Subject: Small electric helicopter kit for our club dealers

Hello,

Our dealers have pilots who can hover and now want loops and inverted flight without paying for a large machine. We want a radio-controlled electric helicopter of 250 size, sold as an airframe kit, 3,000 a year. Our cost for the airframe should stay near 45 euros, without electronics.

Buyers fit electronics that we already sell:
- motor 26 mm across and 25 long, 3,400 rpm per volt, 2.5 mm shaft, two M2.5 screws 19 mm apart
- three-cell pack, 11.1 V, 800 mAh, 55 x 30 x 22 mm, 72 g
- 20 A controller, 30 x 20 x 7 mm
- four servos of 0.1 N m, cases 21 x 9 mm, ear holes 25 mm apart
- six-channel receiver, 28 x 20 x 10 mm
- gyro, 22 x 21 x 9 mm, which senses one axis only

It should fly for six minutes at an average of 75 W and weigh no more than 400 g ready to fly. The turning rotor may be 550 mm across at most, because of the halls we use. Everything must stand 4,500 rpm at the main rotor. For inverted flight the blades need at least 10 degrees of pitch both ways.

With the main blades folded back and nothing taken off, it has to go into a case of 550 x 150 x 260 mm inside (length, width, height). Standing on flat ground, the turning tail rotor must stay 15 mm clear of it. The pack must change without tools. After a tumble, blades and landing gear must be replaceable at the field with pocket tools.

The maker is a small machining and plastics moulding shop. It doesn't stock carbon fibre sheet or rod, and its moulds are limited to two halves with straight side slides.

Please send us a design we can cost.

Regards,
Purchasing, model aircraft

**Design reasoning**

**What 4,500 rpm does to a 330 g machine**

Hovering is a light load: about 3.2 N of lift. The blades' own pull is the heavy one. I choose a 460 mm rotor, with 205 mm blades bolted 25 mm out. A blade of about 11.5 g, centred some 117 mm out, pulls 0.0115 × 0.117 × 471² = 300 N. I take 90 N for a tail blade and 45 N for a stabiliser paddle. For the landing gear I assume ten times the weight on four feet, 8 N each.

The motor would turn 11.1 × 3,400 = 37,700 rpm unloaded. One gear stage of 15 to 120 teeth, module 0.4, brings that to 4,700 rpm, and to about 4,250 under load. A second stage would only add shafts. The throttle curve has to hold the rotor to 4,500 when it is lightly loaded. At 4,250 rpm, 75 W is 0.17 N m at the rotor; I rate the drive at 0.2 N m, with 0.32 N m at peak.

**Steadying the rotor with a one-axis gyro**

The gyro will hold the tail, but nothing electronic steadies roll and pitch. A three-axis unit would do it, but buyers don't have one. So the head gets a flybar: a 1.5 mm spring-steel wire with two paddles and two brass weights, teetering in the hub.

Three servos move the swashplate together, 120° apart, so collective and cyclic need no mechanical mixer in the frame. At 3.2 mm of swashplate travel, the mixing arm (14.2 mm to 6.3 mm) moves the grip's ball by 1.42 mm. On a 7.5 mm arm that is 11° of pitch. The 10 mm servo horns need 19° for it. I estimate 0.05 N m to turn a blade, which comes back as about 2 N at each servo link. A servo can give 0.1 / 0.010 = 10 N.

**Holding the blades**

Each grip runs on two radial bearings and a thrust bearing on a common 2.5 mm spindle, so the two pulls balance in the spindle and not in the hub. An M1.6 class 12.9 screw holds each end: 300 N over 1.27 mm² is 236 MPa. Rubber dampers let the spindle float.

I would like moulded grips for the price, but the bearing bore runs out through the fork and leaves only 0.8 mm of wall at the blade bolt. The bolt presses there with 300 / (2 × 0.79 × 2) = 95 MPa, too much for nylon. The grips are milled from 6061-T6, like the hub, the outer swashplate ring and the levers. At 3,000 kits a year that avoids casting tools.

The main blades are moulded in glass-filled polypropylene over a 1.6 mm steel wire in the nose. The wire brings the centre of mass to about 35% of the chord, near the pitch axis, against flutter. It pulls about 80 N itself, so its inner end is hooked. A brass bush in the root fills the grip's bore, and the M2 bolt works in shear.

**Driving and steering the tail**

A separate tail motor would need a second speed controller, and the buyers' electronics include only one. A shaft in the boom needs two pairs of bevel gears. I take an endless toothed belt, 2.5 mm wide, with a quarter twist inside the boom. Its corners run at 3.36 mm radius in a bore of 3.57 mm radius. A 28-tooth gear on the main gear drives it, so the tail turns 4.29 times as fast as the rotor.

The boom is 7.94 mm aluminium tube with a 0.4 mm wall. It slides in its clamp to tension the belt, and keys in two notches stop it from rolling. Seen from above, the rotor discs pass 15 mm apart.

The tail servo works a pushrod, bellcrank and slider. Its 5 mm horn at 28° moves the slider 2.8 mm, and the 6.5 mm pitch arms turn that into 25° each way. Brass weights on the grips ease the servo.

**A frame in two widths**

The 26 mm motor needs the plates 28 mm apart. If all the frame were that wide, the bearing blocks would span 28 mm instead of 16 and be (28/16)³ = 5.4 times softer. So a narrow upper pair carries shafts, swashplate servos and boom, and a wider lower pair carries motor, trays and landing gear. The 7 mm gap between them lets the 6.5 mm high main gear slide out sideways once the shaft is drawn.

Carbon sheet would be the stiff choice, but the maker has none. The plates are 1.2 mm phenolic laminate, routed, and the two lower ones are the same part. The boom braces are 2 mm aluminium rod: π² × 69,000 × 0.785 / 181² gives 16 N before they buckle. Phenolic rod would give about 2 N.

The price decides the canopy. A hand-laid glass-fibre shell costs labour on every kit; a 0.8 mm polypropylene moulding costs one tool. It narrows toward the nose, so the core draws straight out of the rear.

Trays, struts, clamps and links are nylon, shaped for two mould halves and straight slides. Gears and pulleys are moulded acetal, and the pinion is hobbed brass. Spacers, balls and bushes are turned from bar. Shafts are ground steel. Bearings, belt, dampers and screws are bought.

**Leads, assembly and repair**

The pack lies on a sloping nose tray with the controller beneath it. The gyro sits behind the lower frame, almost 100 mm from the controller, with the receiver under its tray. The swashplate servos' leads are tied to the upper plates, clear of the main gear. The supply leads run outside the left lower plate to a keyed plug, which is the only isolator; there is no fuse.

Assembly starts on the left upper plate. The drive shaft stands in its lower block only, and the tail shaft in its left plate only, so the endless belt can be laid over their free ends. Then both are closed in, the right plate goes on, and the boom is drawn back and clamped. The tail rotor, main gear and shaft follow, then the lower frame, fins, swashplate, head, electronics and canopy. The cost of this layout is that a new belt means opening both ends again.

**Check against the brief**

- Rotor, 550 mm at most: met, 460 mm.
- Mass, 400 g: met on paper. The budget is 330 g, and a cautious tally comes nearer 360 g. To be weighed.
- Six minutes at 75 W: 7.5 Wh out of 8.9 Wh. Missed if a fifth stays in the pack, as is usual to spare it: 0.8 × 8.9 = 7.1 Wh lasts 5.7 minutes. You would have to offer 850 mAh or allow deeper discharge. To be flown.
- Pitch, 10° both ways: met, 11°.
- Case, 550 × 150 × 260 mm: met. It is 476 mm long with the tail rotor level, and 91 mm wide over the skids once the flybar is turned lengthwise. A folded blade follows its grip's pitch, so at 20° it rises to 155.5 + 205 × sin 20° = 226 mm.
- Tail clearance, 15 mm: met, 21 mm. The vertical fin reaches lower, to 13.5 mm, and touches first.
- 4,500 rpm: missed at the tail. The main rotor is only partly shown. Its spindle screws bear 236 MPa against a proof stress of 970. The blade's root, at 300 / ((11.6 − 4) × 3.2) = 12 MPa, has yet to be worked out for notch, creep and fatigue, and the thrust bearing against its rating. Each tail grip pulls 136 N on two bearings in tandem, with an equivalent static load of 46 N each against a rating of 50 N. They will wear and need replacing. A full pack has 12.6 V, so an unloaded motor can reach 12.6 × 3,400 / 8 = 5,350 rpm. The load is then 46 × (5,350 / 4,500)² = 65 N, over the rating, and a bearing that fails throws a blade. So before release each tail grip needs a thrust bearing, as the main grips have, which the model that follows still lacks. Its fit has to be worked out. One of the main grips' size is 6 mm across, as much as the tail grip is thick, so the grip must grow. Its 3 mm of length would leave 12 of the 15 mm between the rotor discs, unless the tail blades are shortened and give up some thrust. The grip's screw, which clamps the bearings' inner rings, would press on the new balls instead, so it needs a shoulder. Both rotors are then to be tested.
- Pack without tools: met. The canopy's ears spring off two posts, and a strap holds the pack.
- Field repair: met. Each blade has one bolt, for a hex key and small pliers. The landing gear is glued into one unit and comes off with four cross-head screws, so a bent skid costs the whole unit.
- Buyers' electronics: met. All are drawn at your sizes; the swashplate servos have windows of 21.4 × 9.4 mm, and the motor's slots lie 19 mm apart.
- 45 euros: not costed. The moulded canopy, flat routed plates, repeated parts and absence of casting tools serve it; 33 ball bearings and the milled head count against it and need quotes.

Other weak spots: there is no freewheel, so the rotor has to drag the motor round if power fails, and autorotation will be poor. A one-way bearing in the main gear's hub has to be worked out, with a second gear fixed to the shaft for the tail drive, which would otherwise stop with the motor. Phenolic plates are less stiff than carbon. I estimate the centre of mass 4 mm behind the shaft, which cyclic trim has to take up until some 13 g in the nose (360 × 4 / 110) corrects it.

design.py (build123d, millimetres) builds the pieces and their assembly, and ends with product, the parts list, where each made piece names the folder of its shop programs. Its other words: bodies: what moves as one, the first standing still; joins: how the copies of a body hold; joints: a tree, each at 0 in the pose drawn; stops: copies that meet at the end of a range; loops: pins that close a linkage; couples: gears, screws, belts and cables; cables: drawn only; order: each copy with the way it comes from, and how far; show: about six seconds of the product at work; yearly: how many are made in a year; spec: the ratings, loads, sizes and flows of such a product; drives: what moves each axis; balances: it walks, flies, swims or balances. Part 1 of 4:

FILE: design.py
"""A 250-size electric helicopter with a flybar head and a belt-driven tail. Nose toward +x, main shaft on the z axis."""

import math
from contextlib import contextmanager
from functools import cache

from build123d import *


X, Y, Z = Vector(1, 0, 0), Vector(0, 1, 0), Vector(0, 0, 1)
SIDES = (1, -1)  # left, right

AZIMUTH, TEETER, TAIL_AZIMUTH = -13, 14, 33

# Threads and small standard parts
M1_4, M1_6, M2, M2_5 = 1.4, 1.6, 2, 2.5
PITCH = {M1_4: 0.3, M1_6: 0.35, M2: 0.4, M2_5: 0.45}
CORE = {M1_4: 1.1, M1_6: 1.25, M2: 1.6, M2_5: 2.05}
CLEAR = {M1_4: 1.5, M1_6: 1.8, M2: 2.1, M2_5: 2.7}
PAN_HEAD = {M1_4: (2.5, 0.9), M1_6: (3.2, 1.3), M2: (4, 1.6), M2_5: (5, 2.1)}
CAP_HEAD = {M1_6: (3, 1.6), M2: (3.8, 2)}
NUT, LOCK_NUT_H = {M1_4: (3, 1.2), M1_6: (3.2, 1.3), M2: (4, 1.6)}, 2.2
CLIP, CLIP_GROOVE = (1.5, 4, 0.4), (0.8, 1.3)  # DIN 6799 E-clip: groove, outside, thickness; its groove from the shaft's end
BOLT_HOLE = 1.7  # close on the M1.6 cross bolts
TAPPER, TAPPER_HEAD, PILOT = 1.7, (3.2, 1.4), 1.3  # screws for plastics and their holes
MAIN_BEARING = (3.5, 7, 2.5, 2.5)  # bore, outside, width, width of the inner ring
SHAFT_BEARING = (2, 5, 2.3, 2.3)
GRIP_BEARING = (2.5, 6, 2.6, 2.6)
THRUST_BEARING, THRUST_WASHER, THRUST_GAP = (2.5, 6, 3), 0.9, 0.5
PIVOT_BEARING = (1.5, 4, 2, 2.8)
SWASH_BEARING = (8, 12, 2.5, 2.5)
TAIL_BEARING = (2, 5, 2, 2.8)
TEETER_BEARING, TEETER_FLANGE = PIVOT_BEARING, (5, 0.6)  # the flange's diameter and width
LEVER_BEARING, LEVER_FLANGE = (1.5, 4, 1.2, 2), (5, 0.4)  # one from each side of a lever, which is shut in between their flanges
CASE_BEARING, CASE_FLANGE = SHAFT_BEARING, (6.1, 0.6)
SLIDER_BEARING, SLIDER_FLANGE = (3, 6, 2, 2), (7.2, 0.6)  # one from each side of the ring
LEAD_IN, FINE_LEAD_IN = 0.3, 0.2  # the chamfer at a seat's mouth, and under a bearing's flange
PRESSED, BONDED = -0.01, 0.02  # on the diameter of a ball bearing's seat: reamed for a press fit, or milled for retaining compound
RACE_PRESSED = -0.03  # on the seat of the plain spherical bearing
PIVOT_D, PIVOT_W = PIVOT_BEARING[1] + PRESSED, PIVOT_BEARING[3]
LEVER_W = 2 * LEVER_BEARING[3]  # over both inner rings, which the pivot screw clamps
LEVER_T = LEVER_BEARING[3] + LEVER_BEARING[2] - 2 * LEVER_FLANGE[1]
BALL_D, BALL_STAND, BALL_THREAD, BALL_TOP, BALL_KEY = 3.5, 2.8, 2.2, 1.3, (1.3, 1.2, 1.6)  # the socket for a 1.3 hex key: size, depth, depth drilled
HORN_BALL_THREAD = 3.6  # through a plastic horn and its nut
RING_D, RING_T = 5, 1.6  # the eye of a ball link
SOCKET_D, SOCKET_MOUTH = BALL_D + 0.01, 3.3  # it snaps onto its ball and has no play that can be felt
SHANK_D, SHANK_END, SHANK_DEPTH = 2.8, 8, 4.2
ROD_D, ROD_THREAD = 1.2, 4.5
RODS = {"Short servo rod": 16.6, "Long servo rod": 28, "Mixing rod": 20.5, "Pushrod": 179.5}
ARM_T, ARM_END, ARM_BOSS = 2.2, 3.2, 5.6
KNUCKLE_D, KNUCKLE_PIN, KNUCKLE_BORE, KNUCKLE_PLAY = 3.6, 2, 2.03, 0.05  # a reamed bore on a shoulder screw; the play is at each end

# Gears and belt
MODULE, PINION_TEETH, MAIN_TEETH, DRIVE_TEETH, SHIFT, BACKLASH = 0.4, 15, 120, 28, 0.3, 0.05
GEAR_Z, GEAR_W, GEAR_BOLT_Z, GEAR_HUB = 63.5, 3, 62.3, 8
MOTOR_X = MODULE * (MAIN_TEETH + PINION_TEETH) / 2
DRIVE_X = -MODULE * (MAIN_TEETH + DRIVE_TEETH) / 2
BELT_PITCH, BELT_TEETH, BELT_W, PULLEY_TEETH = 1.5, 370, 2.5, 12
BELT_BACK, BELT_LAND, BELT_TOOTH = 0.25, 0.2, 0.5
PULLEY_R = BELT_PITCH * PULLEY_TEETH / (2 * math.pi)
PULLEY_W, FLANGE_D, FLANGE_T, SPIGOT_D, STAKE = 3, 7.4, 0.9, 4, (4.8, 0.4)
TAIL_X = DRIVE_X - BELT_PITCH * (BELT_TEETH - PULLEY_TEETH) / 2
MAIN_D, SMALL_D, MOTOR_SHAFT = 3.5, 2, 2.5
MAIN_SHAFT_Z, DRIVE_SHAFT_Z = (59.5, 138.5), (GEAR_Z - CLIP_GROOVE[1], 86.5)

# Frame: points are x, z and a corner radius
PLATE_T, UPPER_Y, LOWER_Y = 1.2, 8, 14
UPPER_OUT, LOWER_OUT = UPPER_Y + PLATE_T, LOWER_Y + PLATE_T
UPPER_PLATE = [(-66.5, 85, 2), (-46, 93, 20), (-29, 101.6, 12), (12, 101.6, 20), (35, 97.5, 6), (41.5, 92, 4), (41.5, 59.8, 2.5), (34, 59.8, 2.5), (30, 68, 3),
               (-25.5, 68, 1.5), (-27, 57, 3), (-42, 57, 4), (-50, 65.5, 5), (-66.5, 65.5, 2)]
TIE_AT, TIE_HOLES = (-20.5, 77.5), 5.2  # the cable ties that keep the servo leads off the main gear
UPPER_SLOTS = [((-56.5, 75), 9, 3.2), *[((TIE_AT[0] + s * TIE_HOLES / 2, TIE_AT[1]), 2.6, 2.4) for s in SIDES]]
RIGHT_SLOTS = [((-31, 88.5), 12, 2.4), ((-12, 84), 12, 6)]
LOWER_PLATE = [(-43.5, 64.5, 3), (-27, 63.3, 4), (-21, 61, 4), (31, 61, 3), (35, 71.5, 2.5), (40.5, 71.5, 2), (43, 67.3, 2), (65, 54.6, 2), (61, 46, 3), (49, 44, 4), (49, 29, 3),
               (56, 26, 1.5), (48.5, 20, 3), (-38.8, 20, 2.5), (-38.8, 27, 2.5), (-34, 31, 4), (-35, 46, 6), (-43.5, 58, 3)]
LEAD_TIE_AT = (25, 25)  # this tie holds the supply leads outside the plate and the throttle lead inside it; it passes through a window and a slot below it
LOWER_WINDOWS = [[(-30, 53.5, 1.6), (1, 53.5, 1.6), (1, 48.5, 1.6), (-27, 48.5, 1.6)],
                 [(-27, 37, 2), (4, 37, 2), (7, 27.5, 2), (-22, 27.5, 2)],
                 [(10, 50, 3), (42.5, 50, 3), (42.5, 27, 3), (13, 27, 3)]]
TIES = [(-39, 61), (-30.5, 60.2), (38, 62.6), (38, 68.5)]  # where upper and lower plates are joined
POST_AT, POST_D, POST_Y, POST_TAP = (-26.5, 97), 3.4, 31, 4.5
BLOCK_Z, BLOCK_T, BLOCK_L, BLOCK_SCREW = (72.5, 97.2), 3.6, 15, 5.2  # the faces of the main bearing blocks that look at each other
DRIVE_BLOCK_Z, DRIVE_BLOCK_T, DRIVE_BLOCK_L, DRIVE_BLOCK_SCREW = (71.9, 80.4), 3.2, 11.4, 4
DRIVE_BOSS = (6.6, 1.6)
SIDE_TAP = 3.4
MOUNT_Z, MOUNT_T, MOUNT_L, MOUNT_SCREW, MOTOR_SCREWS, MESH_SLOT = 56, 3.4, 20, 7.5, 19, 1
MOUNT_SLOT = (3, 2.1)  # the mount slides in the lower plates, so that the mesh is set from outside
BASE_Z, BASE_X, BASE_T, BOSS_D, BOSS_L = 20, (-38.5, 48), 1.2, 4, 5.5
BASE_SCREWS, BASE_SCREW_Z = (-35.5, -12, 14, 36), 22.8
TONGUE, CHIN_X, CHIN_SLOT, CHIN_HOOK = (7.5, 14), 50.8, (17.9, 19.4), 6  # the lip's length and width; the canopy's chin slides in over a hook and under two fingers
TRAY_AT, TRAY_SLOPE, TRAY_L, TRAY_SCREWS, TRAY_T = (43, 67.5), 30, 50, (4, 18), 1.3
SHELF_Z, SHELF_X, SHELF_W, SHELF_SCREWS = 44, (-64, -20), 22, (-31, -23)
SHELF_RIB = (1.4, 3.4)  # under each edge: they lift the tray's first mode far above the rotor's 75 Hz
GUIDE_X, GUIDE_TOP, GUIDE_SLOT, GUIDE_PIN = -21.5, 128.5, 1.7, (1.5, 10)
GUIDE_SCREWS, GUIDE_BOSS = (95.6, 99.2), 3.8  # two through each plate keep the guide upright

# Landing gear
TRACK, SKID_D, SKID_WALL, SLEEVE_D, SLEEVE_L = 43, 3.2, 0.5, 5, 11
SKID_Z, SLEEVE_BORE = SLEEVE_D / 2, (3.24, 3.44)
STRUT_X, STRUT_RAKE, STRUT_W, STRUT_T, STRUT_SCREW = (-25.5, 44), 8, (8, 6), 2.2, 8
SKID_X, SKID_BEND, SKID_R, SKID_TOE = (-36.5, 58), 40, 14, 12

# Boom and what it carries
BOOM_D, BOOM_WALL, BOOM_Z, BOOM_X = 7.938, 0.4, 75, (-42, TAIL_X + 10)
BOOM_BLOCK_X, BOOM_BLOCK_L, BOOM_BOLTS, SPLIT = -54, 23, (8.5, 6.3), 0.15
BOOM_SQUEEZE, BOOM_NOTCH, BOOM_KEY = 0.08, (1.6, 8), (7, 11)  # the blocks' bore is this much tight; their keys lie in notches, so that the boom slides to tension the belt but can't roll
CLAMP_WALL, CLAMP_W, SLIT = 1.2, 3, 0.8
ROD_GUIDES, EYE_R, EYE_D, GUIDE_LUG = (-176, -220), 11.5, 2.6, 6.2
FIN_CLAMP_X, FIN_CLAMP_L, FIN_CLAMP_H, FIN_SCREW_Y, FIN_SCREW_X, BRACE_Y, BRACE_SCREW = -211.5, 8, 5.4, 5.7, -1.9, 7.6, (1.9, -3.2)
BRACE_D, BRACE_END_D, BRACE_END_L, BRACE_EYE_T, BRACE_FLAT, BRACE_SOCKET = 2, 3.6, 11.5, 1.6, 4.2, (2.05, 5.5)
H_FIN = [(-6.5, 14.5, 0.6), (2, 10.5, 8), (7.5, 0, 8), (2, -10.5, 8), (-6.5, -14.5, 0.6), (-3, 0, 20)]
H_FIN_WINDOW = [(0.3, 3.6, 0.8), (3.8, 0, 1.2), (0.3, -3.6, 0.8)]
V_FIN = [(-5, 11, 0.6), (8, 13, 6), (21, 5, 3), (22.5, -6, 6), (19.5, -17, 20), (3, -57.5, 3), (-3.5, -62.5, 0.8), (-1, -40, 60), (4, -9, 10), (4.5, 2, 2)]
V_FIN_WINDOWS = [[(0.2, 8.8, 0.8), (7.5, 10, 2), (14.5, 3.7, 0.8), (5, 3.7, 1)],
                 [(6.3, -11, 1), (18, -11, 1), (13, -26.5, 1), (3.7, -26.5, 1)],
                 [(3.4, -29.5, 1), (11.7, -29.5, 1), (3.6, -48.5, 0.8), (0.9, -48.5, 0.8)]]
V_FIN_HOLE = (0.9, -52)

# Swashplate and washout
SWASH_Z, OUTER_BALL, INNER_BALL, SWASH_ARMS = 114, 17, 9.5, (60, 180, 300)
UNIBALL = (6.2, 4.6, 8, 3)  # ball diameter and width, race diameter and width
SWASH_BEARING_Z, SWASH_FLOOR, SWASH_RIM, SWASH_POST, SWASH_ARM_T = -5.4, -6.1, 14.4, 3.4, 2.9
RELIEF_Z, RELIEF_ANGLE = -3, 30  # each post's foot is cut back, so that its servo link can lean 24 degrees toward it
WASHOUT_Z, WASHOUT_T, WASHOUT_PIVOT, WASHOUT_Y, GUIDE_PINS, PIN = 127, 4.4, 2.5, 4.1, 2.9, (1, 12)
COLLAR_D, COLLAR_H, COLLAR_SCREW = 7, 3.2, 1.65

# Rotor head
HEAD_Z, FLYBAR_Z, HUB_BOTTOM, HUB_BOLT_Z = 155.5, 143, 133, 135.7
HUB_L, HUB_W, HUB_BARREL, HUB_STEM, WINDOW_X, TEETER_STOP = 11.2, 5.4, 7.6, 8.6, 3.6, 15
SEESAW_L, SEESAW_W, SEESAW_H, SEESAW_END = 27.6, 6.4, 4.2, 5.4
MIXER_X, MIXER_PIVOT, MIXER_GRIP, MIXER_THROW, PITCH_THROW = 8.9, 4.7, 11, 25, 20
CAGE_X, CAGE_T, CAGE_ROD = 14, 3, 2.4
CAGE_Y = SEESAW_L / 2 + (PIVOT_W - PIVOT_BEARING[2]) / 2
FLYBAR_D, FLYBAR_L, WEIGHT_Y, WEIGHT_D, WEIGHT_L = 1.5, 164, 66, 4.6, 9
FLYBAR_SLEEVE = (2, 0.2, 12.5)  # diameter, wall and length of the tube inboard of each weight
PADDLE_Y, PADDLE_L, PADDLE_LEAD, PADDLE_TRAIL, PADDLE_T, PADDLE_BOSS, PADDLE_SCREW = 71, 41, 7.5, 14, 2.4, 5.4, 5.5
INSERT_D, INSERT_L, INSERT_HEAD, INSERT_THREAD, FLYBAR_THREAD = 4, 10, (4.6, 2), 3.2, 4.8
SPINDLE_D, DAMPER, DAMPER_SQUEEZE, SHIM = 2.5, (5.5, 2.6), 0.4, 0.7
GRIP_X = HUB_L / 2 + 0.2 + SHIM
GRIP_D, GRIP_SHOULDER, GRIP_FLATS, GRIP_SLOT_X, GRIP_END, GRIP_BALL, ARM_ROOT = 8.4, 1.2, (6.8, 7.6), 17, 28.5, (-4, -7.5), 4.5
SPINDLE_X = GRIP_X + 2 * GRIP_BEARING[2] + GRIP_SHOULDER + THRUST_GAP + THRUST_BEARING[2]
BOLT_X, BLADE_L, ROOT_T, ROOT_D = 25, 205, 3.2, 11.6
BLADE_LEAD, BLADE_TRAIL, BLADE_T, BLADE_KNEE = (8.5, 5.5), (18.5, 11.5), (2.6, 2.5), 22
EDGE_T, BLADE_EDGE_T = 0.6, 0.7  # trailing edges as thin as the moulds fill
NOSE_WIRE_D, NOSE_WIRE_X, NOSE_WIRE_BACK, NOSE_HOOK, NOSE_PINS = 1.6, (30, 195), (3, 2.2), (4, 2), (1, 4)  # behind the nose; the hook's radius and leg; size and number of the mould's pins
BUSH_D, BUSH_Z, BUSH_END_D, BUSH_PRESSED = 4, (2.1, 2.7), 2.5, 0.05  # it fills the grip's bore, so that the bolt works in shear
BOLT_PLAY, BOLT_RUN_OUT = 0.05, 0.3  # a blade bolt's plain shank ends this far short of its nut
BUTTON_D, BUTTON_H, BUTTON_SEAT, BUTTON_DISH = 14, 3.7, 1.8, (11, 0.3)

# Tail rotor: x along a blade, z along the shaft and outward
TAIL_Y, TAIL_SHAFT_Y, TAIL_HUB_D, TAIL_HUB_BALL, TAIL_HUB_Z, TAIL_HUB_FLAT = -24.5, (7.6, -29.5), 5.8, 7.6, (-1.8, 5), 3.5
TAIL_SET_Z, TAIL_RECESS = 3.3, 1.7  # the hub's set screw stands in a recess of this width
TAIL_GRIP_D, TAIL_SLOT_X, TAIL_BOLT_X, TAIL_GRIP_END, TAIL_FLATS, TAIL_BALL = 6.4, 11, 15, 17.4, (5.6, 6), 6.5
TAIL_LIP, TAIL_WASHER = 0.5, (2.2, 4.5, 0.3)
TAIL_BLADE_L, TAIL_ROOT_T, TAIL_ROOT_D, TAIL_LEAD, TAIL_TRAIL, TAIL_BLADE_T = 38, 2, 6.4, 4, 8, 1.5
TAIL_BOSS = (4.2, 2.4, 1.1)  # a cone on each face of the root fills the grip's bore
TAIL_WEIGHT_L, TAIL_WEIGHT_STEM, TAIL_WEIGHT_HEAD = 5.2, 2.6, (3.6, 1.2)  # they stand off the blades' plane, and ease the servo
TAIL_LINK_L, YOKE_T, YOKE_STEP, SLEEVE_FLANGE, SLEEVE_NOSE, SLIDER_BALL = 7.5, 3, 1.4, (4, 0.6), 1.1, 8.8
SLIDER_RING = (7.8, 2 * (SLIDER_BEARING[2] - SLIDER_FLANGE[1]))
SLIDER_Z = -TAIL_LINK_L - YOKE_T / 2 - YOKE_STEP - SLIDER_BEARING[2]
CASE_X, CASE_Y, CASE_H, CASE_SCREW_Z, CASE_WAIST = (7, 19), 4.6, 14.6, 5.4, (11.1, 14.3, 5.2)  # x from the tail shaft
CASE_PLATE, PULLEY_HUB = CASE_BEARING[2] - CASE_FLANGE[1], CASE_Y - CASE_FLANGE[1]
CASE_PEG = 12.2  # a screw in the right plate pegs the case to the boom
CASE_SCREWS, CASE_TAP, CASE_CLAMP, CASE_TIE = [(9, -CASE_SCREW_Z), (17, -CASE_SCREW_Z), (9, CASE_SCREW_Z)], 4.2, 16.3, -6
CRANK_X, CRANK_ARM = 13, 11
CRANK_Y, CRANK_Z = TAIL_Y - SLIDER_Z, BOOM_Z - SLIDER_BALL

# Canopy: x, half width, bottom, top, fullness above and below, widest line
CANOPY_ROWS = [(-42, 32.6, 11, 132, 4, 4, 82), (-10, 31, 13, 123, 3.9, 4, 78), (15, 29.2, 15, 114, 3.4, 4, 71), (33, 27.8, 16.3, 107, 2.9, 4, 64), (51, 26.2, 18, 100, 2.5, 4, 58),
               (70, 24.3, 22, 91, 2.4, 3.4, 54), (88, 21.9, 28.5, 82, 2.4, 2.9, 52), (103, 18.5, 35, 73, 2.4, 2.5, 51), (115, 13, 41.5, 64, 2.2, 2.2, 51)]
NOSE_X, CANOPY_WALL = 124.5, 0.8
CANOPY_EDGE = [(36, 113), (29, 105.3, 6), (-12, 104.6, 60), (-41, 103.5, 7), (-33, 90.5, 8), (-4, 78, 60), (26, 54, 60), (50.5, 24, 10), (52, 5)]
GROMMET = (4, 2.5, 6.5, 1.2)  # hole, bore, flange, flange thickness

# Electrics, all bought as units
SERVO_L, SERVO_W, SERVO_AXIS, SERVO_EARS, SERVO_HOLES, EAR_T = 21, 9, 5, 29, 25, 1.2
SERVO_DOWN, TAIL_SERVO_DOWN, SERVO_UP, SERVO_COLLAR, SPLINE_D = 13, 17, 4.7, 6.7, 3.8
HORN_Z, HORN_R, TAIL_HORN_R, SERVO_THROW, RUDDER_THROW = (8.4, 10.6), 10, 5, 30, 28
SERVO_X, SERVO_Z, REAR_SERVO = OUTER_BALL / 2 + HORN_R, (77, 88.5), (-24, 88.5)
SERVO_NUT_T = 3.6
TAIL_SERVO = (-96.5, -10.5, 78.8)
MOTOR_D, MOTOR_H = 26, 25
BATTERY, CONTROLLER, RECEIVER, GYRO, TAPE = (55, 30, 22), (30, 20, 7), (28, 20, 10), (22, 21, 9), 1
BATTERY_AHEAD, BALANCE_PLUG = 5, (7.5, 12.3, 4)  # on its tray, where the helicopter balances; the pack's 4-pin charging plug
STRAP_W, STRAP_T, POWER_AT, MOTOR_PLUG_AT = 9, 1, (11, 42), (7, 34.5)
GYRO_BUTTON, CASE_SCREW_INSET = (-7, -6, 2), 1.6  # x, y and diameter of the gyro's set button; the four screws in a servo's floor


# ---- Features that many pieces share

def frame(origin, z=Z, x=None):
    return Location(Plane(Vector(origin), x_dir=x, z_dir=Vector(z)))


def outline(points):
    """A sketch through (u, v) or (u, v, corner radius)."""
    with BuildSketch() as sketch:
        Polygon(*[p[:2] for p in points], align=None)
        for p in points:
            if len(p) == 3:
                fillet(sketch.vertices().sort_by_distance((*p[:2], 0))[0], p[2])
    return sketch.sketch


def oblong(u0, u1, v0, v1, r=None):
    return outline([(u, v, r) if r else (u, v) for u, v in ((u0, v0), (u1, v0), (u1, v1), (u0, v1))])


def lever(*eyes):
    """A sketch of circles (u, v, diameter), each joined to the next by their tangents."""
    with BuildSketch() as sketch:
        for u, v, d in eyes:
            with Locations((u, v)):
                Circle(d / 2)
        for (u, v, d), (p, q, e) in zip(eyes, eyes[1:]):
            heading, spread = math.atan2(q - v, p - u), math.acos((d - e) / 2 / math.hypot(p - u, q - v))
            rim = lambda a, b, size, side: (a + size / 2 * math.cos(heading + side * spread), b + size / 2 * math.sin(heading + side * spread))
            Polygon(rim(u, v, d, -1), rim(p, q, e, -1), rim(p, q, e, 1), rim(u, v, d, 1), align=None)
    return sketch.sketch


def along_z(sketch, z0, z1, mode=Mode.ADD, taper=0):
    """Extrudes a sketch in x, y."""
    extrude(sketch.moved(Pos(0, 0, z0)), abs(z1 - z0), dir=Z * math.copysign(1, z1 - z0), taper=taper, mode=mode)


def along_y(sketch, y0, y1, mode=Mode.ADD):
    """Extrudes a sketch in x, z."""
    extrude(sketch.moved(frame((0, y0, 0), -Y, X)), y1 - y0, dir=Y, mode=mode)


def along_x(sketch, x0, x1, mode=Mode.ADD):
    """Extrudes a sketch in y, z."""
    extrude(sketch.moved(frame((x0, 0, 0), X, Y)), x1 - x0, dir=X, mode=mode)


def peg(d, at, way, length, mode=Mode.ADD):
    with Locations(frame(at, way)):
        Cylinder(d / 2, length, align=(Align.CENTER, Align.CENTER, Align.MIN), mode=mode)


def bore(d, at, way, depth):
    peg(d, at, way, depth, Mode.SUBTRACT)


def cone(d0, d1, at, way, length, mode=Mode.ADD):
    with Locations(frame(at, way)):
        Cone(d0 / 2, d1 / 2, length, align=(Align.CENTER, Align.CENTER, Align.MIN), mode=mode)


def lead_in(d, at, way, size=LEAD_IN):
    cone(d + 2 * size, d, at, way, size, Mode.SUBTRACT)


def seat_bore(d, at, way, depth):
    bore(d, at, way, depth)
    lead_in(d, at, way)


def flange_seat(d, at, way, depth):
    """A through bore that takes a flanged bearing from each side."""
    bore(d, at, way, depth)
    lead_in(d, at, way, FINE_LEAD_IN)
    lead_in(d, Vector(at) + way * depth, -way, FINE_LEAD_IN)


def tap(holes):
    """Tapped holes (thread, mouth, way, depth, blind); a blind one is drilled two pitches deeper."""
    for d, at, way, depth, blind in holes:
        bore(d, at, way, depth)
        if blind:
            bore(CORE[d], at, way, depth + 2 * PITCH[d])


def turned(outside, inside=None, at=Location()):
    """Revolves points (diameter, z), listed from low to high. A third number is the radius of the arc that ends there: + bulges, - is hollow."""
    inside = inside or [(0, outside[0][1]), (0, outside[-1][1])]
    with BuildSketch() as half:
        with BuildLine():
            points = [*outside, *inside[::-1], outside[0]]
            for a, b in zip(points, points[1:]):
                if len(b) == 3:
                    RadiusArc((a[0] / 2, a[1]), (b[0] / 2, b[1]), -b[2])
                elif a[:2] != b:
                    Line((a[0] / 2, a[1]), (b[0] / 2, b[1]))
        make_face()
    revolve(half.sketch.moved(at * frame((0, 0, 0), -Y, X)), Axis.Z.located(at))


def bar(d, z0, z1, edge=0.2):
    """The outside of a plain round piece with chamfered ends."""
    return [(d - 2 * edge, z0), (d, z0 + edge), (d, z1 - edge), (d - 2 * edge, z1)]


def hole(d, z0, z1):
    return [(d, z0), (d, z1)]


def on_ball(z):
    """The point of a turned outline that lies on a link ball."""
    return (2 * math.sqrt(BALL_D ** 2 / 4 - z ** 2), z, BALL_D / 2)


def gear_outline(teeth, shift):
    """Involute teeth of 20 degrees, with a tooth on the x axis."""
    pitch_r, angle = MODULE * teeth / 2, math.radians(20)
    base, root, tip = pitch_r * math.cos(angle), pitch_r + MODULE * (shift - 1.25), pitch_r + MODULE * (shift + 1)
    involute = lambda a: math.tan(a) - a
    half = lambda r: (MODULE * (math.pi / 2 + 2 * shift * math.tan(angle)) - BACKLASH) / (2 * pitch_r) + involute(angle) - involute(math.acos(min(1, base / r)))
    with BuildSketch() as sketch:
        with BuildLine():
            for k in range(teeth):
                point = lambda r, side, n=k: (r * math.cos(2 * math.pi * n / teeth + side * half(r)), r * math.sin(2 * math.pi * n / teeth + side * half(r)))
                ThreePointArc(point(root, -1), point(pitch_r, -1), point(tip, -1))
                Line(point(tip, -1), point(tip, 1))
                ThreePointArc(point(tip, 1), point(pitch_r, 1), point(root, 1))
                Line(point(root, 1), point(root, -1, k + 1))
        make_face()
    return sketch.sketch


def naca(s):
    return 10 * (0.2969 * s ** 0.5 - 0.126 * s - 0.3516 * s ** 2 + 0.2843 * s ** 3 - 0.1036 * s ** 4)


def nose_heavy(s):
    """Thickest at 22% of the chord."""
    return s ** 0.5 * (1 - s) ** 1.8 / 0.3


def aerofoil(x, lead, trail, thick, form=naca, edge=EDGE_T):
    """A symmetrical section across x, from its nose at y = lead to its trailing edge at y = trail."""
    rise = lambda s: (thick * form(s) + edge * s ** 2) / 2
    with BuildSketch(Plane.YZ.offset(x)) as sketch:
        with BuildLine():
            for side in SIDES:
                Spline([(lead + (trail - lead) * (k / 8) ** 2, side * rise((k / 8) ** 2)) for k in range(9)])
            Line((trail, rise(1)), (trail, -rise(1)))
        make_face()
    return sketch.sketch


def root_pad(sketch, thick):
    """A blade's root, bevelled to enter its fork."""
    along_z(sketch, LEAD_IN - thick / 2, thick / 2 - LEAD_IN)
    for s in SIDES:
        along_z(sketch, s * (thick / 2 - LEAD_IN), s * thick / 2, taper=45)


def clamp_ring(w):
    """A ring along x that grips the boom."""
    peg(BOOM_D + 2 * CLAMP_WALL, (-w / 2, 0, 0), X, w)


def link_eye(x=0):
    peg(RING_D, (x, 0, -RING_T / 2), Z, RING_T)


def link_socket(x=0):
    with Locations((x, 0, 0)):
        Sphere(SOCKET_D / 2, mode=Mode.SUBTRACT)
        Cylinder(SOCKET_MOUTH / 2, RING_T, mode=Mode.SUBTRACT)


def side_bosses(xs, z, top):
    """Bosses for screws through the lower plates, each on a web that joins it to the floor at z = top."""
    for x in xs:
        for s in SIDES:
            peg(BOSS_D, (x, s * LOWER_Y, z), -s * Y, BOSS_L)
            along_y(oblong(x - BOSS_D / 2, x + BOSS_D / 2, *sorted((z, top))), *sorted((s * LOWER_Y, s * (LOWER_Y - BOSS_L))))
            bore(PILOT, (x, s * LOWER_Y, z), -s * Y, BOSS_L - 1)


# ---- Frame

SERVO_MID = SERVO_L / 2 - SERVO_AXIS  # from a servo's output to the middle of its case
SERVO_BAYS = {1: [(SERVO_X + SERVO_MID, SERVO_Z[0]), (REAR_SERVO[0] - SERVO_MID, REAR_SERVO[1])], -1: [(SERVO_X + SERVO_MID, SERVO_Z[1])]}
BLOCK_HOLES = [[(s * BLOCK_SCREW, z + up * BLOCK_T / 2) for s in SIDES] for z, up in zip(BLOCK_Z, (-1, 1))]
DRIVE_BLOCK_HOLES = [[(DRIVE_X + s * DRIVE_BLOCK_SCREW, z + up * DRIVE_BLOCK_T / 2) for s in SIDES] for z, up in zip(DRIVE_BLOCK_Z, (-1, 1))]
BOOM_HOLES = [(BOOM_BLOCK_X + s * BOOM_BOLTS[0], BOOM_Z + t * BOOM_BOLTS[1]) for s in SIDES for t in SIDES]
TRAY = Pos(TRAY_AT[0], 0, TRAY_AT[1]) * Rot(0, TRAY_SLOPE, 0)
BOSS_DROP = -TRAY_T - BOSS_D / 2 + 0.8
TRAY_HOLES = [((TRAY * Pos(x, 0, BOSS_DROP)).position.X, (TRAY * Pos(x, 0, BOSS_DROP)).position.Z) for x in TRAY_SCREWS]
SHELF_HOLES = [(x, SHELF_Z + BOSS_DROP) for x in SHELF_SCREWS]
MOUNT_HOLES = [(MOTOR_X + s * MOUNT_SCREW, MOUNT_Z + MOUNT_T / 2) for s in SIDES]
BASE_HOLES = [(x, BASE_SCREW_Z) for x in BASE_SCREWS]
GUIDE_HOLES = [(GUIDE_X, z) for z in GUIDE_SCREWS]


def upper_plate(side):
    with BuildPart() as plate:
        with BuildSketch():
            add(outline(UPPER_PLATE))
            for at, length, width in UPPER_SLOTS + (RIGHT_SLOTS if side < 0 else []):
                with Locations(at):
                    SlotOverall(length, width, mode=Mode.SUBTRACT)
            for x, z in SERVO_BAYS[side]:
                with Locations((x, z)):
                    RectangleRounded(SERVO_L + 0.4, SERVO_W + 0.4, 1, mode=Mode.SUBTRACT)
                    with GridLocations(SERVO_HOLES, 0, 2, 1):
                        Circle(CLEAR[M1_6] / 2, mode=Mode.SUBTRACT)
            with Locations(*sum(BLOCK_HOLES + DRIVE_BLOCK_HOLES, []), *TIES, POST_AT, *GUIDE_HOLES):
                Circle(CLEAR[M1_6] / 2, mode=Mode.SUBTRACT)
            with Locations(*BOOM_HOLES):
                Circle(CLEAR[M2] / 2, mode=Mode.SUBTRACT)
        extrude(amount=PLATE_T)
    return plate.part


def make_left_plate():
    return upper_plate(1)


def make_right_plate():
    return upper_plate(-1)


def make_lower_plate():
    with BuildPart() as plate:
        with BuildSketch():
            add(outline(LOWER_PLATE))
            for window in LOWER_WINDOWS:
                add(outline(window), mode=Mode.SUBTRACT)
            with Locations(*MOUNT_HOLES, (LEAD_TIE_AT[0], LEAD_TIE_AT[1] - TIE_HOLES / 2 + 0.3)):
                SlotOverall(*MOUNT_SLOT, mode=Mode.SUBTRACT)
            with Locations(*TIES, *TRAY_HOLES, *SHELF_HOLES, *BASE_HOLES):
                Circle(CLEAR[M1_6] / 2, mode=Mode.SUBTRACT)
        extrude(amount=PLATE_T)
    return plate.part


def side_taps(x, y, z):
    return [(M1_6, (s * x, t * y, z), -t * Y, SIDE_TAP, True) for s in SIDES for t in SIDES]


BLOCK_TAPS = side_taps(BLOCK_SCREW, UPPER_Y, BLOCK_T / 2)
DRIVE_BLOCK_TAPS = side_taps(DRIVE_BLOCK_SCREW, UPPER_Y, DRIVE_BLOCK_T / 2)
MOUNT_TAPS = side_taps(MOUNT_SCREW, LOWER_Y, MOUNT_T / 2)


def make_bearing_block():
    with BuildPart() as block:
        along_z(oblong(-BLOCK_L / 2, BLOCK_L / 2, -UPPER_Y, UPPER_Y, 0.8), 0, BLOCK_T)
        for s in SIDES:
            bore(6, (s * (BLOCK_L / 2 + 1), 0, 0), Z, BLOCK_T)  # waist
        seat_bore(MAIN_BEARING[1] + BONDED, (0, 0, BLOCK_T), -Z, MAIN_BEARING[2])
        bore(MAIN_BEARING[1] - 1.2, (0, 0, 0), Z, BLOCK_T)
        tap(BLOCK_TAPS)
    return block.part


def make_drive_block():
    top = DRIVE_BLOCK_T + DRIVE_BOSS[1]
    with BuildPart() as block:
        along_z(oblong(-DRIVE_BLOCK_L / 2, DRIVE_BLOCK_L / 2, -UPPER_Y, UPPER_Y, 0.8), 0, DRIVE_BLOCK_T)
        peg(DRIVE_BOSS[0], (0, 0, 0), Z, top)
        seat_bore(SHAFT_BEARING[1] + BONDED, (0, 0, top), -Z, SHAFT_BEARING[2])
        bore(SHAFT_BEARING[1] - 1, (0, 0, 0), Z, top)
        tap(DRIVE_BLOCK_TAPS)
    return block.part


def make_lower_drive_block():
    with BuildPart() as block:
        along_z(oblong(-DRIVE_BLOCK_L / 2, DRIVE_BLOCK_L / 2, -UPPER_Y, UPPER_Y, 0.8), 0, DRIVE_BLOCK_T)
        seat_bore(SHAFT_BEARING[1] + BONDED, (0, 0, DRIVE_BLOCK_T), -Z, SHAFT_BEARING[2])
        bore(SHAFT_BEARING[1] - 1, (0, 0, 0), Z, DRIVE_BLOCK_T)
        tap(DRIVE_BLOCK_TAPS)
    return block.part


def make_motor_mount():
    with BuildPart() as mount:
        along_z(oblong(-MOUNT_L / 2, MOUNT_L / 2, -LOWER_Y, LOWER_Y, 1), 0, MOUNT_T)
        along_z(oblong(-MOUNT_SCREW, MOUNT_SCREW, -6.3, 6.3, 3), 0, MOUNT_T, Mode.SUBTRACT)  # open over the motor's vents
        for s in SIDES:  # the motor's M2.5 screws, 19 apart, slide to suit other pinions
            along_z(lever(*[(t * MESH_SLOT, s * MOTOR_SCREWS / 2, CLEAR[M2_5]) for t in SIDES]), 0, MOUNT_T, Mode.SUBTRACT)
        tap(MOUNT_TAPS)
    return mount.part


SPACER = bar(POST_D, 0, LOWER_Y - UPPER_OUT), hole(CLEAR[M1_6], 0, LOWER_Y - UPPER_OUT)
CROSS_POST = bar(POST_D, -UPPER_Y, UPPER_Y), None
CROSS_POST_TAPS = [(M1_6, (0, 0, s * UPPER_Y), -s * Z, POST_TAP, True) for s in SIDES]
POST_WAIST = POST_Y - UPPER_OUT
CANOPY_POST = [(1.2, -5), (M1_6, -4.8), (M1_6, 0), (4.4, 0), (4.4, 3), (3, 7), (3, POST_WAIST - 2), (GROMMET[1], POST_WAIST - 1.75), (GROMMET[1], POST_WAIST + 1.75),
               (3, POST_WAIST + 2), (3, POST_WAIST + 2.4), (2, POST_WAIST + 3)], None


def revolved(shape, taps=()):
    with BuildPart() as piece:
        turned(*shape)
        tap(taps)
    return piece.part


def make_frame_spacer():
    return revolved(SPACER)


def make_cross_post():
    return revolved(CROSS_POST, CROSS_POST_TAPS)


def make_canopy_post():
    return revolved(CANOPY_POST)


def make_base():
    (below, above), tip = (z - BASE_Z for z in CHIN_SLOT), BASE_X[1] + TONGUE[0]
    with BuildPart() as base:
        along_z(oblong(*BASE_X, -LOWER_Y, LOWER_Y, 1), 0, BASE_T)
        along_z(oblong(BASE_X[1], CHIN_X, -TONGUE[1] / 2, TONGUE[1] / 2), 0, BASE_T)
        along_y(outline([(CHIN_X - BASE_T, 0), (CHIN_X - BASE_T, below - BASE_T, 0.8), (tip, below - BASE_T), (tip, below - 0.5), (tip - 2, below), (CHIN_X, below), (CHIN_X, 0)]), -CHIN_HOOK / 2, CHIN_HOOK / 2)
        for s in SIDES:
            along_y(outline([(CHIN_X - 1, BASE_T), (CHIN_X - 1, 0), (CHIN_X, above), (tip - 2, above), (tip, 0.3), (tip, BASE_T)]), *sorted((s * (CHIN_HOOK + 1) / 2, s * TONGUE[1] / 2)))
        for x0, x1 in ((-19, 6), (11, 37)):
            along_z(oblong(x0, x1, -6.5, 6.5, 3), 0, BASE_T, Mode.SUBTRACT)
        side_bosses(BASE_SCREWS, BASE_SCREW_Z - BASE_Z, 0)
        for x in STRUT_X:
            for s in SIDES:
                peg(BOSS_D, (x, s * STRUT_SCREW, 0), Z, 4)
                bore(PILOT, (x, s * STRUT_SCREW, 0), Z, 4)
    return base.part


def make_battery_tray():
    with BuildPart() as tray:
        along_z(oblong(0, TRAY_L, -LOWER_Y, LOWER_Y, 1.5), -TRAY_T, 0)
        along_z(oblong(4, 16, -6, 6, 3), -TRAY_T, 0, Mode.SUBTRACT)
        side_bosses(TRAY_SCREWS, BOSS_DROP, 0)
    return tray.part


def make_gyro_tray():
    with BuildPart() as tray:
        along_z(oblong(*SHELF_X, -SHELF_W / 2, SHELF_W / 2, 2), -TRAY_T, 0)
        along_z(oblong(SHELF_SCREWS[0] - 3, SHELF_X[1], -LOWER_Y, LOWER_Y, 0.8), -TRAY_T, 0)
        for s in SIDES:
            along_z(oblong(SHELF_X[0] + 2, SHELF_X[1] - 1, *sorted((s * SHELF_W / 2, s * (SHELF_W / 2 - SHELF_RIB[0])))), -TRAY_T, -TRAY_T - SHELF_RIB[1], taper=1)
        side_bosses(SHELF_SCREWS, BOSS_DROP, 0)
    return tray.part


def make_swash_guide():
    """About its lower screws."""
    upper, top = GUIDE_SCREWS[1] - GUIDE_SCREWS[0], GUIDE_TOP - GUIDE_SCREWS[0]
    with BuildPart() as guide:
        along_x(oblong(-UPPER_Y, UPPER_Y, -1, upper + 1), -1.2, 1.2)
        along_x(lever((0, upper, 6), (0, top - 2.3, 4.6)), -1.2, 1.2)
        along_x(lever((0, upper + 4.2, GUIDE_SLOT), (0, top - 2.3, GUIDE_SLOT)), -2, 2, Mode.SUBTRACT)
        for s in SIDES:
            along_y(lever((0, 0, GUIDE_BOSS), (0, upper, GUIDE_BOSS)), *sorted((s * UPPER_Y, s * (UPPER_Y - BOSS_L))))
            for z in (0, upper):
                bore(PILOT, (0, s * UPPER_Y, z), -s * Y, BOSS_L - 1)
    return guide.part


def make_servo_nut():
    with BuildPart() as nut:
        along_z(oblong(-1.8, 1.8, -3, 3, 0.6), 0, SERVO_NUT_T)
        bore(PILOT, (0, 0, 0), Z, SERVO_NUT_T)
    return nut.part


def make_boom_block():
    """One half; the boom lies along x and the side plate at z = UPPER_Y."""
    with BuildPart() as block:
        clamp_ring(BOOM_BLOCK_L)
        along_z(oblong(-BOOM_BLOCK_L / 2, BOOM_BLOCK_L / 2, -BOOM_BOLTS[1] - 2.5, BOOM_BOLTS[1] + 2.5, 2), SPLIT, SPLIT + 1.5)
        for s in SIDES:
            for t in SIDES:
                cone(4.6, 4.2, (s * BOOM_BOLTS[0], t * BOOM_BOLTS[1], SPLIT), Z, UPPER_Y - SPLIT)
                cone(2.4, CLEAR[M2], (s * BOOM_BOLTS[0], t * BOOM_BOLTS[1], SPLIT), Z, UPPER_Y - SPLIT, Mode.SUBTRACT)
        split(bisect_by=Plane.XY.offset(SPLIT))
        bore(BOOM_D - BOOM_SQUEEZE, (-BOOM_BLOCK_L / 2, 0, 0), X, BOOM_BLOCK_L)
        along_z(oblong(*BOOM_KEY, 0.05 - BOOM_NOTCH[0] / 2, BOOM_NOTCH[0] / 2 - 0.05), BOOM_D / 2 - BOOM_WALL, BOOM_D / 2)
    return block.part


# ---- Landing gear

STRUT_TOP, STRUT_KNEE = BASE_Z - SKID_Z, LOWER_OUT + 1  # from the skid's axis
STRUT_LINE = [(-TRACK, 0), (-STRUT_KNEE, STRUT_TOP - STRUT_T / 2), (STRUT_KNEE, STRUT_TOP - STRUT_T / 2), (TRACK, 0)]


def make_strut():
    rise = STRUT_T / 2 / math.cos(math.atan2(STRUT_LINE[1][1], TRACK - STRUT_KNEE))
    with BuildPart() as strut:
        along_x(outline([(-TRACK, rise), (-STRUT_KNEE, STRUT_TOP, 4), (STRUT_KNEE, STRUT_TOP, 4), (TRACK, rise),
                         (TRACK, -rise), (STRUT_KNEE - 0.7, STRUT_TOP - STRUT_T, 3), (0.7 - STRUT_KNEE, STRUT_TOP - STRUT_T, 3), (-TRACK, -rise)]), -STRUT_W[0], 2 * STRUT_RAKE)
        edge = lambda s: [(STRUT_RAKE + s * STRUT_W[1] / 2, s * -TRACK), (s * STRUT_W[0] / 2, s * -STRUT_KNEE), (s * STRUT_W[0] / 2, s * STRUT_KNEE), (STRUT_RAKE + s * STRUT_W[1] / 2, s * TRACK)]
        along_z(outline(edge(1) + edge(-1)), -SLEEVE_D, BASE_Z, Mode.INTERSECT)
        for s in SIDES:
            peg(SLEEVE_D, (STRUT_RAKE - SLEEVE_L / 2, s * TRACK, 0), X, SLEEVE_L)
            cone(*SLEEVE_BORE, (STRUT_RAKE - SLEEVE_L / 2, s * TRACK, 0), X, SLEEVE_L, Mode.SUBTRACT)
            bore(CLEAR[M1_6], (0, s * STRUT_SCREW, STRUT_TOP), -Z, STRUT_T)
    return strut.part


def skid_path():
    with BuildLine(Plane.XZ) as path:
        Line((SKID_X[0], 0), (SKID_X[1], 0))
        bend = CenterArc((SKID_X[1], SKID_R), SKID_R, -90, SKID_BEND)
        PolarLine(bend @ 1, SKID_TOE, SKID_BEND)
    return path.wire()


def make_skid():
    with BuildPart() as skid:
        with BuildSketch(Plane.YZ.offset(SKID_X[0])):
            Circle(SKID_D / 2)
            Circle(SKID_D / 2 - SKID_WALL, mode=Mode.SUBTRACT)
        sweep(path=skid_path())
    return skid.part


def make_skid_cap():
    return revolved(([(1.8, -2.8), (SKID_D - 2 * SKID_WALL - 0.05, -2.5), (SKID_D - 2 * SKID_WALL - 0.05, 0), (SKID_D + 0.4, 0), (SKID_D + 0.4, 0.6), (1.2, 1.8, 1.2)], None))


# ---- Canopy

def canopy_section(x, half, z0, z1, above, below, mid):
    def point(t):
        power = 2 / (above if math.sin(t) > 0 else below)
        u, v = (math.copysign(abs(f) ** power, f) for f in (math.cos(t), math.sin(t)))
        return Vector(x, half * u, mid + v * (z1 - mid if v > 0 else mid - z0))
    steps = [math.radians(a) for a in (0, 3, 12, 27, 45, 63, 78, 87)]
    return Face(Wire([Edge.make_spline([point(q * math.pi / 2 + t) for q in (3, 0, 1, 2) for t in steps], periodic=True, parameters=list(range(33)))]))


def canopy_row(x):
    """The row at any x, on a smooth curve through the listed rows."""
    rows = CANOPY_ROWS
    k = min(max(sum(r[0] <= x for r in rows) - 1, 0), len(rows) - 2)
    slope = lambda i, c: (rows[min(i + 1, len(rows) - 1)][c] - rows[max(i - 1, 0)][c]) / (rows[min(i + 1, len(rows) - 1)][0] - rows[max(i - 1, 0)][0])
    h = rows[k + 1][0] - rows[k][0]
    t = (x - rows[k][0]) / h
    return [(1 + 2 * t) * (1 - t) ** 2 * rows[k][c] + t * (1 - t) ** 2 * h * slope(k, c) + t * t * (3 - 2 * t) * rows[k + 1][c] + t * t * (t - 1) * h * slope(k + 1, c) for c in range(7)]


@cache
def canopy_body(wall=0.0):
    """The canopy's outer form, or the room inside a wall; that runs past the rear end."""
    first, last = CANOPY_ROWS[0], CANOPY_ROWS[-1]
    rows = [canopy_row(first[0] + (last[0] - first[0]) * k / 26) for k in range(27)]
    for f in (0.8, 0.6, 0.42, 0.26, 0.13):  # the round nose
        mid = last[6]
        rows.append([NOSE_X - (NOSE_X - last[0]) * (f ** 2.1 - 0.13 ** 2.1), last[1] * f, mid + (last[2] - mid) * f, mid + (last[3] - mid) * f, 2 + (last[4] - 2) * f, 2 + (last[5] - 2) * f, mid])
    sections = []
    for k, (x, half, z0, z1, *rest) in enumerate(rows):
        a, b = rows[max(k - 1, 0)], rows[min(k + 1, len(rows) - 1)]
        lean = [math.atan2(abs(b[c] - a[c]), b[0] - a[0]) for c in (1, 2, 3)]
        back = wall * math.sin(lean[0])
        inward = [wall / math.cos(angle) - back * math.tan(angle) for angle in lean]
        sections.append(canopy_section(x - back - (k == 0) * wall, half - inward[0], z0 + inward[1], z1 - inward[2], *rest))
    with BuildPart() as body:
        loft(sections)
    return body.part


def canopy_trim():
    """All that lies behind the canopy's edge."""
    with BuildPart() as trim:
        along_y(outline([*CANOPY_EDGE, (-70, CANOPY_EDGE[-1][1]), (-70, 150), (CANOPY_EDGE[0][0], 150)]), -50, 50)
    return trim.part


def make_canopy():
    with BuildPart() as canopy:
        add(canopy_body())
        add(canopy_body(CANOPY_WALL), mode=Mode.SUBTRACT)
        add(canopy_trim(), mode=Mode.SUBTRACT)
        bore(GROMMET[0], (POST_AT[0], -40, POST_AT[1]), Y, 80)
    return canopy.part


# ---- Drive

PINION_Z = (-2.5, GEAR_W + 0.8)
PINION = bar(MODULE * (PINION_TEETH + 2 + 2 * SHIFT), -0.8, PINION_Z[1], 0.15), hole(MOTOR_SHAFT - 0.02, -0.8, PINION_Z[1])
GEAR_BOTTOM, GEAR_TOP, GEAR_RECESS = GEAR_BOLT_Z - GEAR_Z - 1.9, GEAR_W + 0.4, 0.8  # flat enough to slide out sideways between the upper and lower plates
GEAR_SPACER_L = BLOCK_Z[0] - BLOCK_T - GEAR_Z - GEAR_TOP  # it carries the lift into the lower bearing's inner ring
GEAR_SPACER = bar(4.6, 0, GEAR_SPACER_L, 0.1), hole(MAIN_D + 0.1, 0, GEAR_SPACER_L)


def make_pinion():
    with BuildPart() as pinion:
        turned(*PINION)
        lead_in(PINION[1][0][0], (0, 0, PINION[1][0][1]), Z)
        along_z(gear_outline(PINION_TEETH, SHIFT), -1, PINION_Z[1], Mode.INTERSECT)
    return pinion.part


def make_main_gear():
    rim = MODULE * MAIN_TEETH - 5
    with BuildPart() as gear:
        along_z(gear_outline(MAIN_TEETH, -SHIFT), 0, GEAR_W)
        bore(rim, (0, 0, 0), Z, GEAR_RECESS)
        bore(rim, (0, 0, GEAR_W), -Z, GEAR_RECESS)
        with PolarLocations(15, 8):
            Cylinder(4.2, 3 * GEAR_W, mode=Mode.SUBTRACT)
        turned([(GEAR_HUB - 0.4, GEAR_BOTTOM), (GEAR_HUB, GEAR_RECESS), (GEAR_HUB, GEAR_W - GEAR_RECESS), (5.6, GEAR_TOP)])
        for s in SIDES:  # seats for the cross bolt and its nut
            along_x(outline([(s * 3.2, GEAR_BOTTOM), (s * 3.3, GEAR_RECESS), (s * 5, GEAR_RECESS), (s * 5, GEAR_BOTTOM)]), -4, 4, Mode.SUBTRACT)
        bore(MAIN_D + 0.02, (0, 0, GEAR_BOTTOM), Z, GEAR_TOP - GEAR_BOTTOM)
        bore(BOLT_HOLE, (0, -GEAR_HUB / 2, GEAR_BOLT_Z - GEAR_Z), Y, GEAR_HUB)
    return gear.part


def make_gear_spacer():
    return revolved(GEAR_SPACER)


DRIVE_GEAR_TOP = DRIVE_BLOCK_Z[0] - DRIVE_BLOCK_T - GEAR_Z
SHAFT_FLAT = 0.3  # the depth of the flat that keys gear and pulleys, and of the recess for the tail hub's set screw


def d_hole(z0, z1):
    """A tight hole with a flat, for a small shaft."""
    with BuildSketch() as sketch:
        Circle((SMALL_D - 0.04) / 2)
        with Locations((SMALL_D - SHAFT_FLAT, 0)):
            Rectangle(SMALL_D, SMALL_D, mode=Mode.SUBTRACT)
    along_z(sketch.sketch, z0, z1, Mode.SUBTRACT)


def make_drive_gear():
    with BuildPart() as gear:
        along_z(gear_outline(DRIVE_TEETH, SHIFT), 0, GEAR_W)
        cone(4.4, 3.6, (0, 0, GEAR_W), Z, DRIVE_GEAR_TOP - GEAR_W)
        d_hole(0, DRIVE_GEAR_TOP)
    return gear.part


def make_pulley(staked=True):
    """The end of its spigot is melted down over the loose flange."""
    top, hub, (head, high) = PULLEY_W / 2 + FLANGE_T, SPIGOT_D - 0.4, STAKE
    with BuildPart() as pulley:
        peg(2 * (PULLEY_R - BELT_LAND), (0, 0, -PULLEY_W / 2), Z, PULLEY_W)
        with PolarLocations(PULLEY_R - BELT_LAND - 0.1, PULLEY_TEETH):
            Cylinder(BELT_TOOTH, PULLEY_W, mode=Mode.SUBTRACT)
        peg(FLANGE_D, (0, 0, -top), Z, FLANGE_T)
        peg(SPIGOT_D, (0, 0, PULLEY_W / 2), Z, FLANGE_T)
        if staked:
            peg(head, (0, 0, top), Z, high)
        else:
            peg(SPIGOT_D, (0, 0, top), Z, high * (head ** 2 - hub ** 2) / (SPIGOT_D ** 2 - hub ** 2))
        peg(hub, (0, 0, -PULLEY_HUB), Z, 2 * PULLEY_HUB)
        d_hole(-PULLEY_HUB, PULLEY_HUB)
    return pulley.part


PULLEY_FLANGE = [(FLANGE_D - 0.8, 0), (FLANGE_D, 0.3), (FLANGE_D, FLANGE_T)], hole(SPIGOT_D, 0, FLANGE_T)


def make_pulley_flange():
    return revolved(PULLEY_FLANGE)

DRIVE_SHAFT_L, TAIL_SHAFT_L = DRIVE_SHAFT_Z[1] - DRIVE_SHAFT_Z[0], TAIL_SHAFT_Y[0] - TAIL_SHAFT_Y[1]
RECESS_Z = TAIL_SHAFT_Y[0] - TAIL_Y + TAIL_SET_Z
DRIVE_FLATS, TAIL_SHAFT_FLATS = [(0, DRIVE_SHAFT_L)], [(0, TAIL_SHAFT_Y[0] + PULLEY_HUB + 0.2), (RECESS_Z - TAIL_RECESS / 2, RECESS_Z + TAIL_RECESS / 2)]


def grooved(length, clips):
    """The outside of a small shaft, with a groove for an E-clip at its lower end or at both."""
    plain, groove = bar(SMALL_D, 0, length), [(SMALL_D, CLIP_GROOVE[0]), *hole(CLIP[0], *CLIP_GROOVE), (SMALL_D, CLIP_GROOVE[1])]
    return [*plain[:2], *groove, *[(d, length - z) for d, z in groove[::-1] if clips == 2], *plain[2:]]


def flatted_shaft(length, flats, clips):
    with BuildPart() as shaft:
        turned(grooved(length, clips))
        for z0, z1 in flats:
            along_z(oblong(SMALL_D / 2 - SHAFT_FLAT, SMALL_D, -SMALL_D, SMALL_D), z0, z1, Mode.SUBTRACT)
    return shaft.part


def make_drive_shaft():
    return flatted_shaft(DRIVE_SHAFT_L, DRIVE_FLATS, 2)


def make_tail_shaft():
    return flatted_shaft(TAIL_SHAFT_L, TAIL_SHAFT_FLATS, 1)


MAIN_SHAFT, MAIN_SHAFT_HOLES = bar(MAIN_D, *MAIN_SHAFT_Z, 0.3), (GEAR_BOLT_Z, HUB_BOLT_Z)


def make_main_shaft():
    with BuildPart() as shaft:
        turned(MAIN_SHAFT)
        for z in MAIN_SHAFT_HOLES:
            bore(BOLT_HOLE, (0, -MAIN_D, z), Y, 2 * MAIN_D)
    return shaft.part


COLLAR = [(4.6, 0), (4.6, 0.2), (COLLAR_D - 0.2, 0.2), (COLLAR_D, 0.3), (COLLAR_D, 2.6), (5.4, COLLAR_H)], hole(MAIN_D + 0.02, 0, COLLAR_H)  # the swashplate comes down over its cone
COLLAR_TAPS = [(M1_6, (0, -COLLAR_D / 2, COLLAR_SCREW), Y, COLLAR_D / 2 - 1.5, False)]


def make_collar():
    return revolved(COLLAR, COLLAR_TAPS)


# ---- Balls and links

BALL_TIP, BALL_RELIEF = -BALL_STAND - BALL_THREAD, -BALL_STAND - 0.8
BALL_FOOT = [(1, BALL_TIP), (M1_4, BALL_TIP + 0.2), (M1_4, BALL_RELIEF), *hole(1, BALL_RELIEF, -BALL_STAND), (2.7, -BALL_STAND), (2.7, -2.3), *hole(2.1, -1.95, -1.4)]
BALL = [*BALL_FOOT, on_ball(BALL_TOP)], None
HORN_BALL_TIP = -BALL_STAND - HORN_BALL_THREAD
HORN_BALL = [(1, HORN_BALL_TIP), (M1_4, HORN_BALL_TIP + 0.2), *BALL[0][2:]], None
GUIDE_BALL = [*BALL_FOOT, on_ball(1.55), (GUIDE_PIN[0], 1.6), GUIDE_PIN], None


def keyed_ball(shape):
    with BuildPart() as ball:
        turned(*shape)
        bore(BALL_KEY[0], (0, 0, BALL_TOP), -Z, BALL_KEY[2])
        with BuildSketch(Plane.XY.offset(BALL_TOP)):
            RegularPolygon(BALL_KEY[0] / 2 + 0.01, 6, major_radius=False)
        extrude(amount=-BALL_KEY[1], mode=Mode.SUBTRACT)
    return ball.part


def make_ball():
    return keyed_ball(BALL)


def make_horn_ball():
    return keyed_ball(HORN_BALL)


def make_guide_ball():
    return revolved(GUIDE_BALL)


LINK_END_TAPS = [(M1_4, (SHANK_END, 0, 0), -X, SHANK_DEPTH, True)]


def make_link_end():
    with BuildPart() as end:
        link_eye()
        turned([(RING_T - 0.2, 2), (SHANK_D, 3.6), (SHANK_D, SHANK_END)], at=frame((0, 0, 0), X, Y))
        link_socket()
        tap(LINK_END_TAPS)
    return end.part


def double_link(length):
    with BuildPart() as link:
        along_z(oblong(0, length, -1, 1), -RING_T / 2, RING_T / 2)
        for x in (0, length):
            link_eye(x)
            link_socket(x)
    return link.part


def hinged_link(length, knuckle):
    """An eye at the origin, and at x = length a knuckle from y0 to y1 (radius link) that is square to the eye's axis."""
    with BuildPart() as link:
        link_eye()
        along_z(outline([(1, -1.2), (length - KNUCKLE_D / 2, knuckle[0]), (length, knuckle[0]), (length, knuckle[1]), (length - 3, knuckle[1] - 0.6, 2), (length - 6.5, 1.4, 3), (1, 1.2)]), -RING_T / 2, RING_T / 2)
        peg(KNUCKLE_D, (length, knuckle[0], 0), Y, knuckle[1] - knuckle[0])
        bore(KNUCKLE_BORE, (length, knuckle[0], 0), Y, knuckle[1] - knuckle[0])
        link_socket()
    return link.part


def link_rod(length):
    with BuildPart() as rod:
        peg(ROD_D, (0, 0, 0), Z, length)
        for z in (0, length - ROD_THREAD):
            peg(M1_4, (0, 0, z), Z, ROD_THREAD)
    return rod.part


def make_short_servo_rod():
    return link_rod(RODS["Short servo rod"])


def make_long_servo_rod():
    return link_rod(RODS["Long servo rod"])


def make_mixing_rod():
    return link_rod(RODS["Mixing rod"])


def make_pushrod():
    return link_rod(RODS["Pushrod"])


def pivot_arm(*ends):
    """A lever on two flanged bearings, tapped at each end."""
    with BuildPart() as arm:
        for x in ends:
            along_z(lever((0, 0, ARM_BOSS - 1.4), (x, 0, ARM_END)), -LEVER_T / 2, LEVER_T / 2)
        peg(ARM_BOSS, (0, 0, -LEVER_T / 2), Z, LEVER_T)
        flange_seat(PIVOT_D, (0, 0, -LEVER_T / 2), Z, LEVER_T)
        tap(arm_taps(*ends))
    return arm.part


def arm_taps(*ends):
    return [(M1_4, (x, 0, LEVER_T / 2), -Z, LEVER_T, False) for x in ends]


# ---- Swashplate and washout

SWASH_HEAD, UNIBALL_SEAT = 2 * (INNER_BALL - BALL_STAND), UNIBALL[2] + RACE_PRESSED
SWASH_BEARING_TOP = SWASH_BEARING_Z + SWASH_BEARING[2]
SWASH_INNER = ([(7.6, SWASH_BEARING_Z), *hole(SWASH_BEARING[0] - BONDED, SWASH_BEARING_Z + 0.2, SWASH_BEARING_TOP), (9, SWASH_BEARING_TOP), (9, -2.4), *bar(SWASH_HEAD, -2.4, 2.6, 0.4)],
               [*hole(6.6, SWASH_BEARING_Z, -UNIBALL[3] / 2), *hole(UNIBALL_SEAT, -UNIBALL[3] / 2, 2.6 - LEAD_IN), (UNIBALL_SEAT + 2 * LEAD_IN, 2.6)])
polar = lambda r, angle, z=0: Vector(r * math.cos(math.radians(angle)), r * math.sin(math.radians(angle)), z)
SWASH_INNER_TAPS = [(M1_4, polar(SWASH_HEAD / 2, a), polar(-1, a), SWASH_HEAD / 2 - 3.8, False) for a in range(0, 360, 90)]
POST_R = OUTER_BALL - BALL_STAND
FOOT_R = POST_R - (RELIEF_Z - SWASH_FLOOR) * math.tan(math.radians(RELIEF_ANGLE))
SWASH_OUTER_TAPS = [(M1_4, polar(POST_R, a), polar(-1, a), ARM_T, False) for a in SWASH_ARMS]


def make_swash_inner_ring():
    return revolved(SWASH_INNER, SWASH_INNER_TAPS)
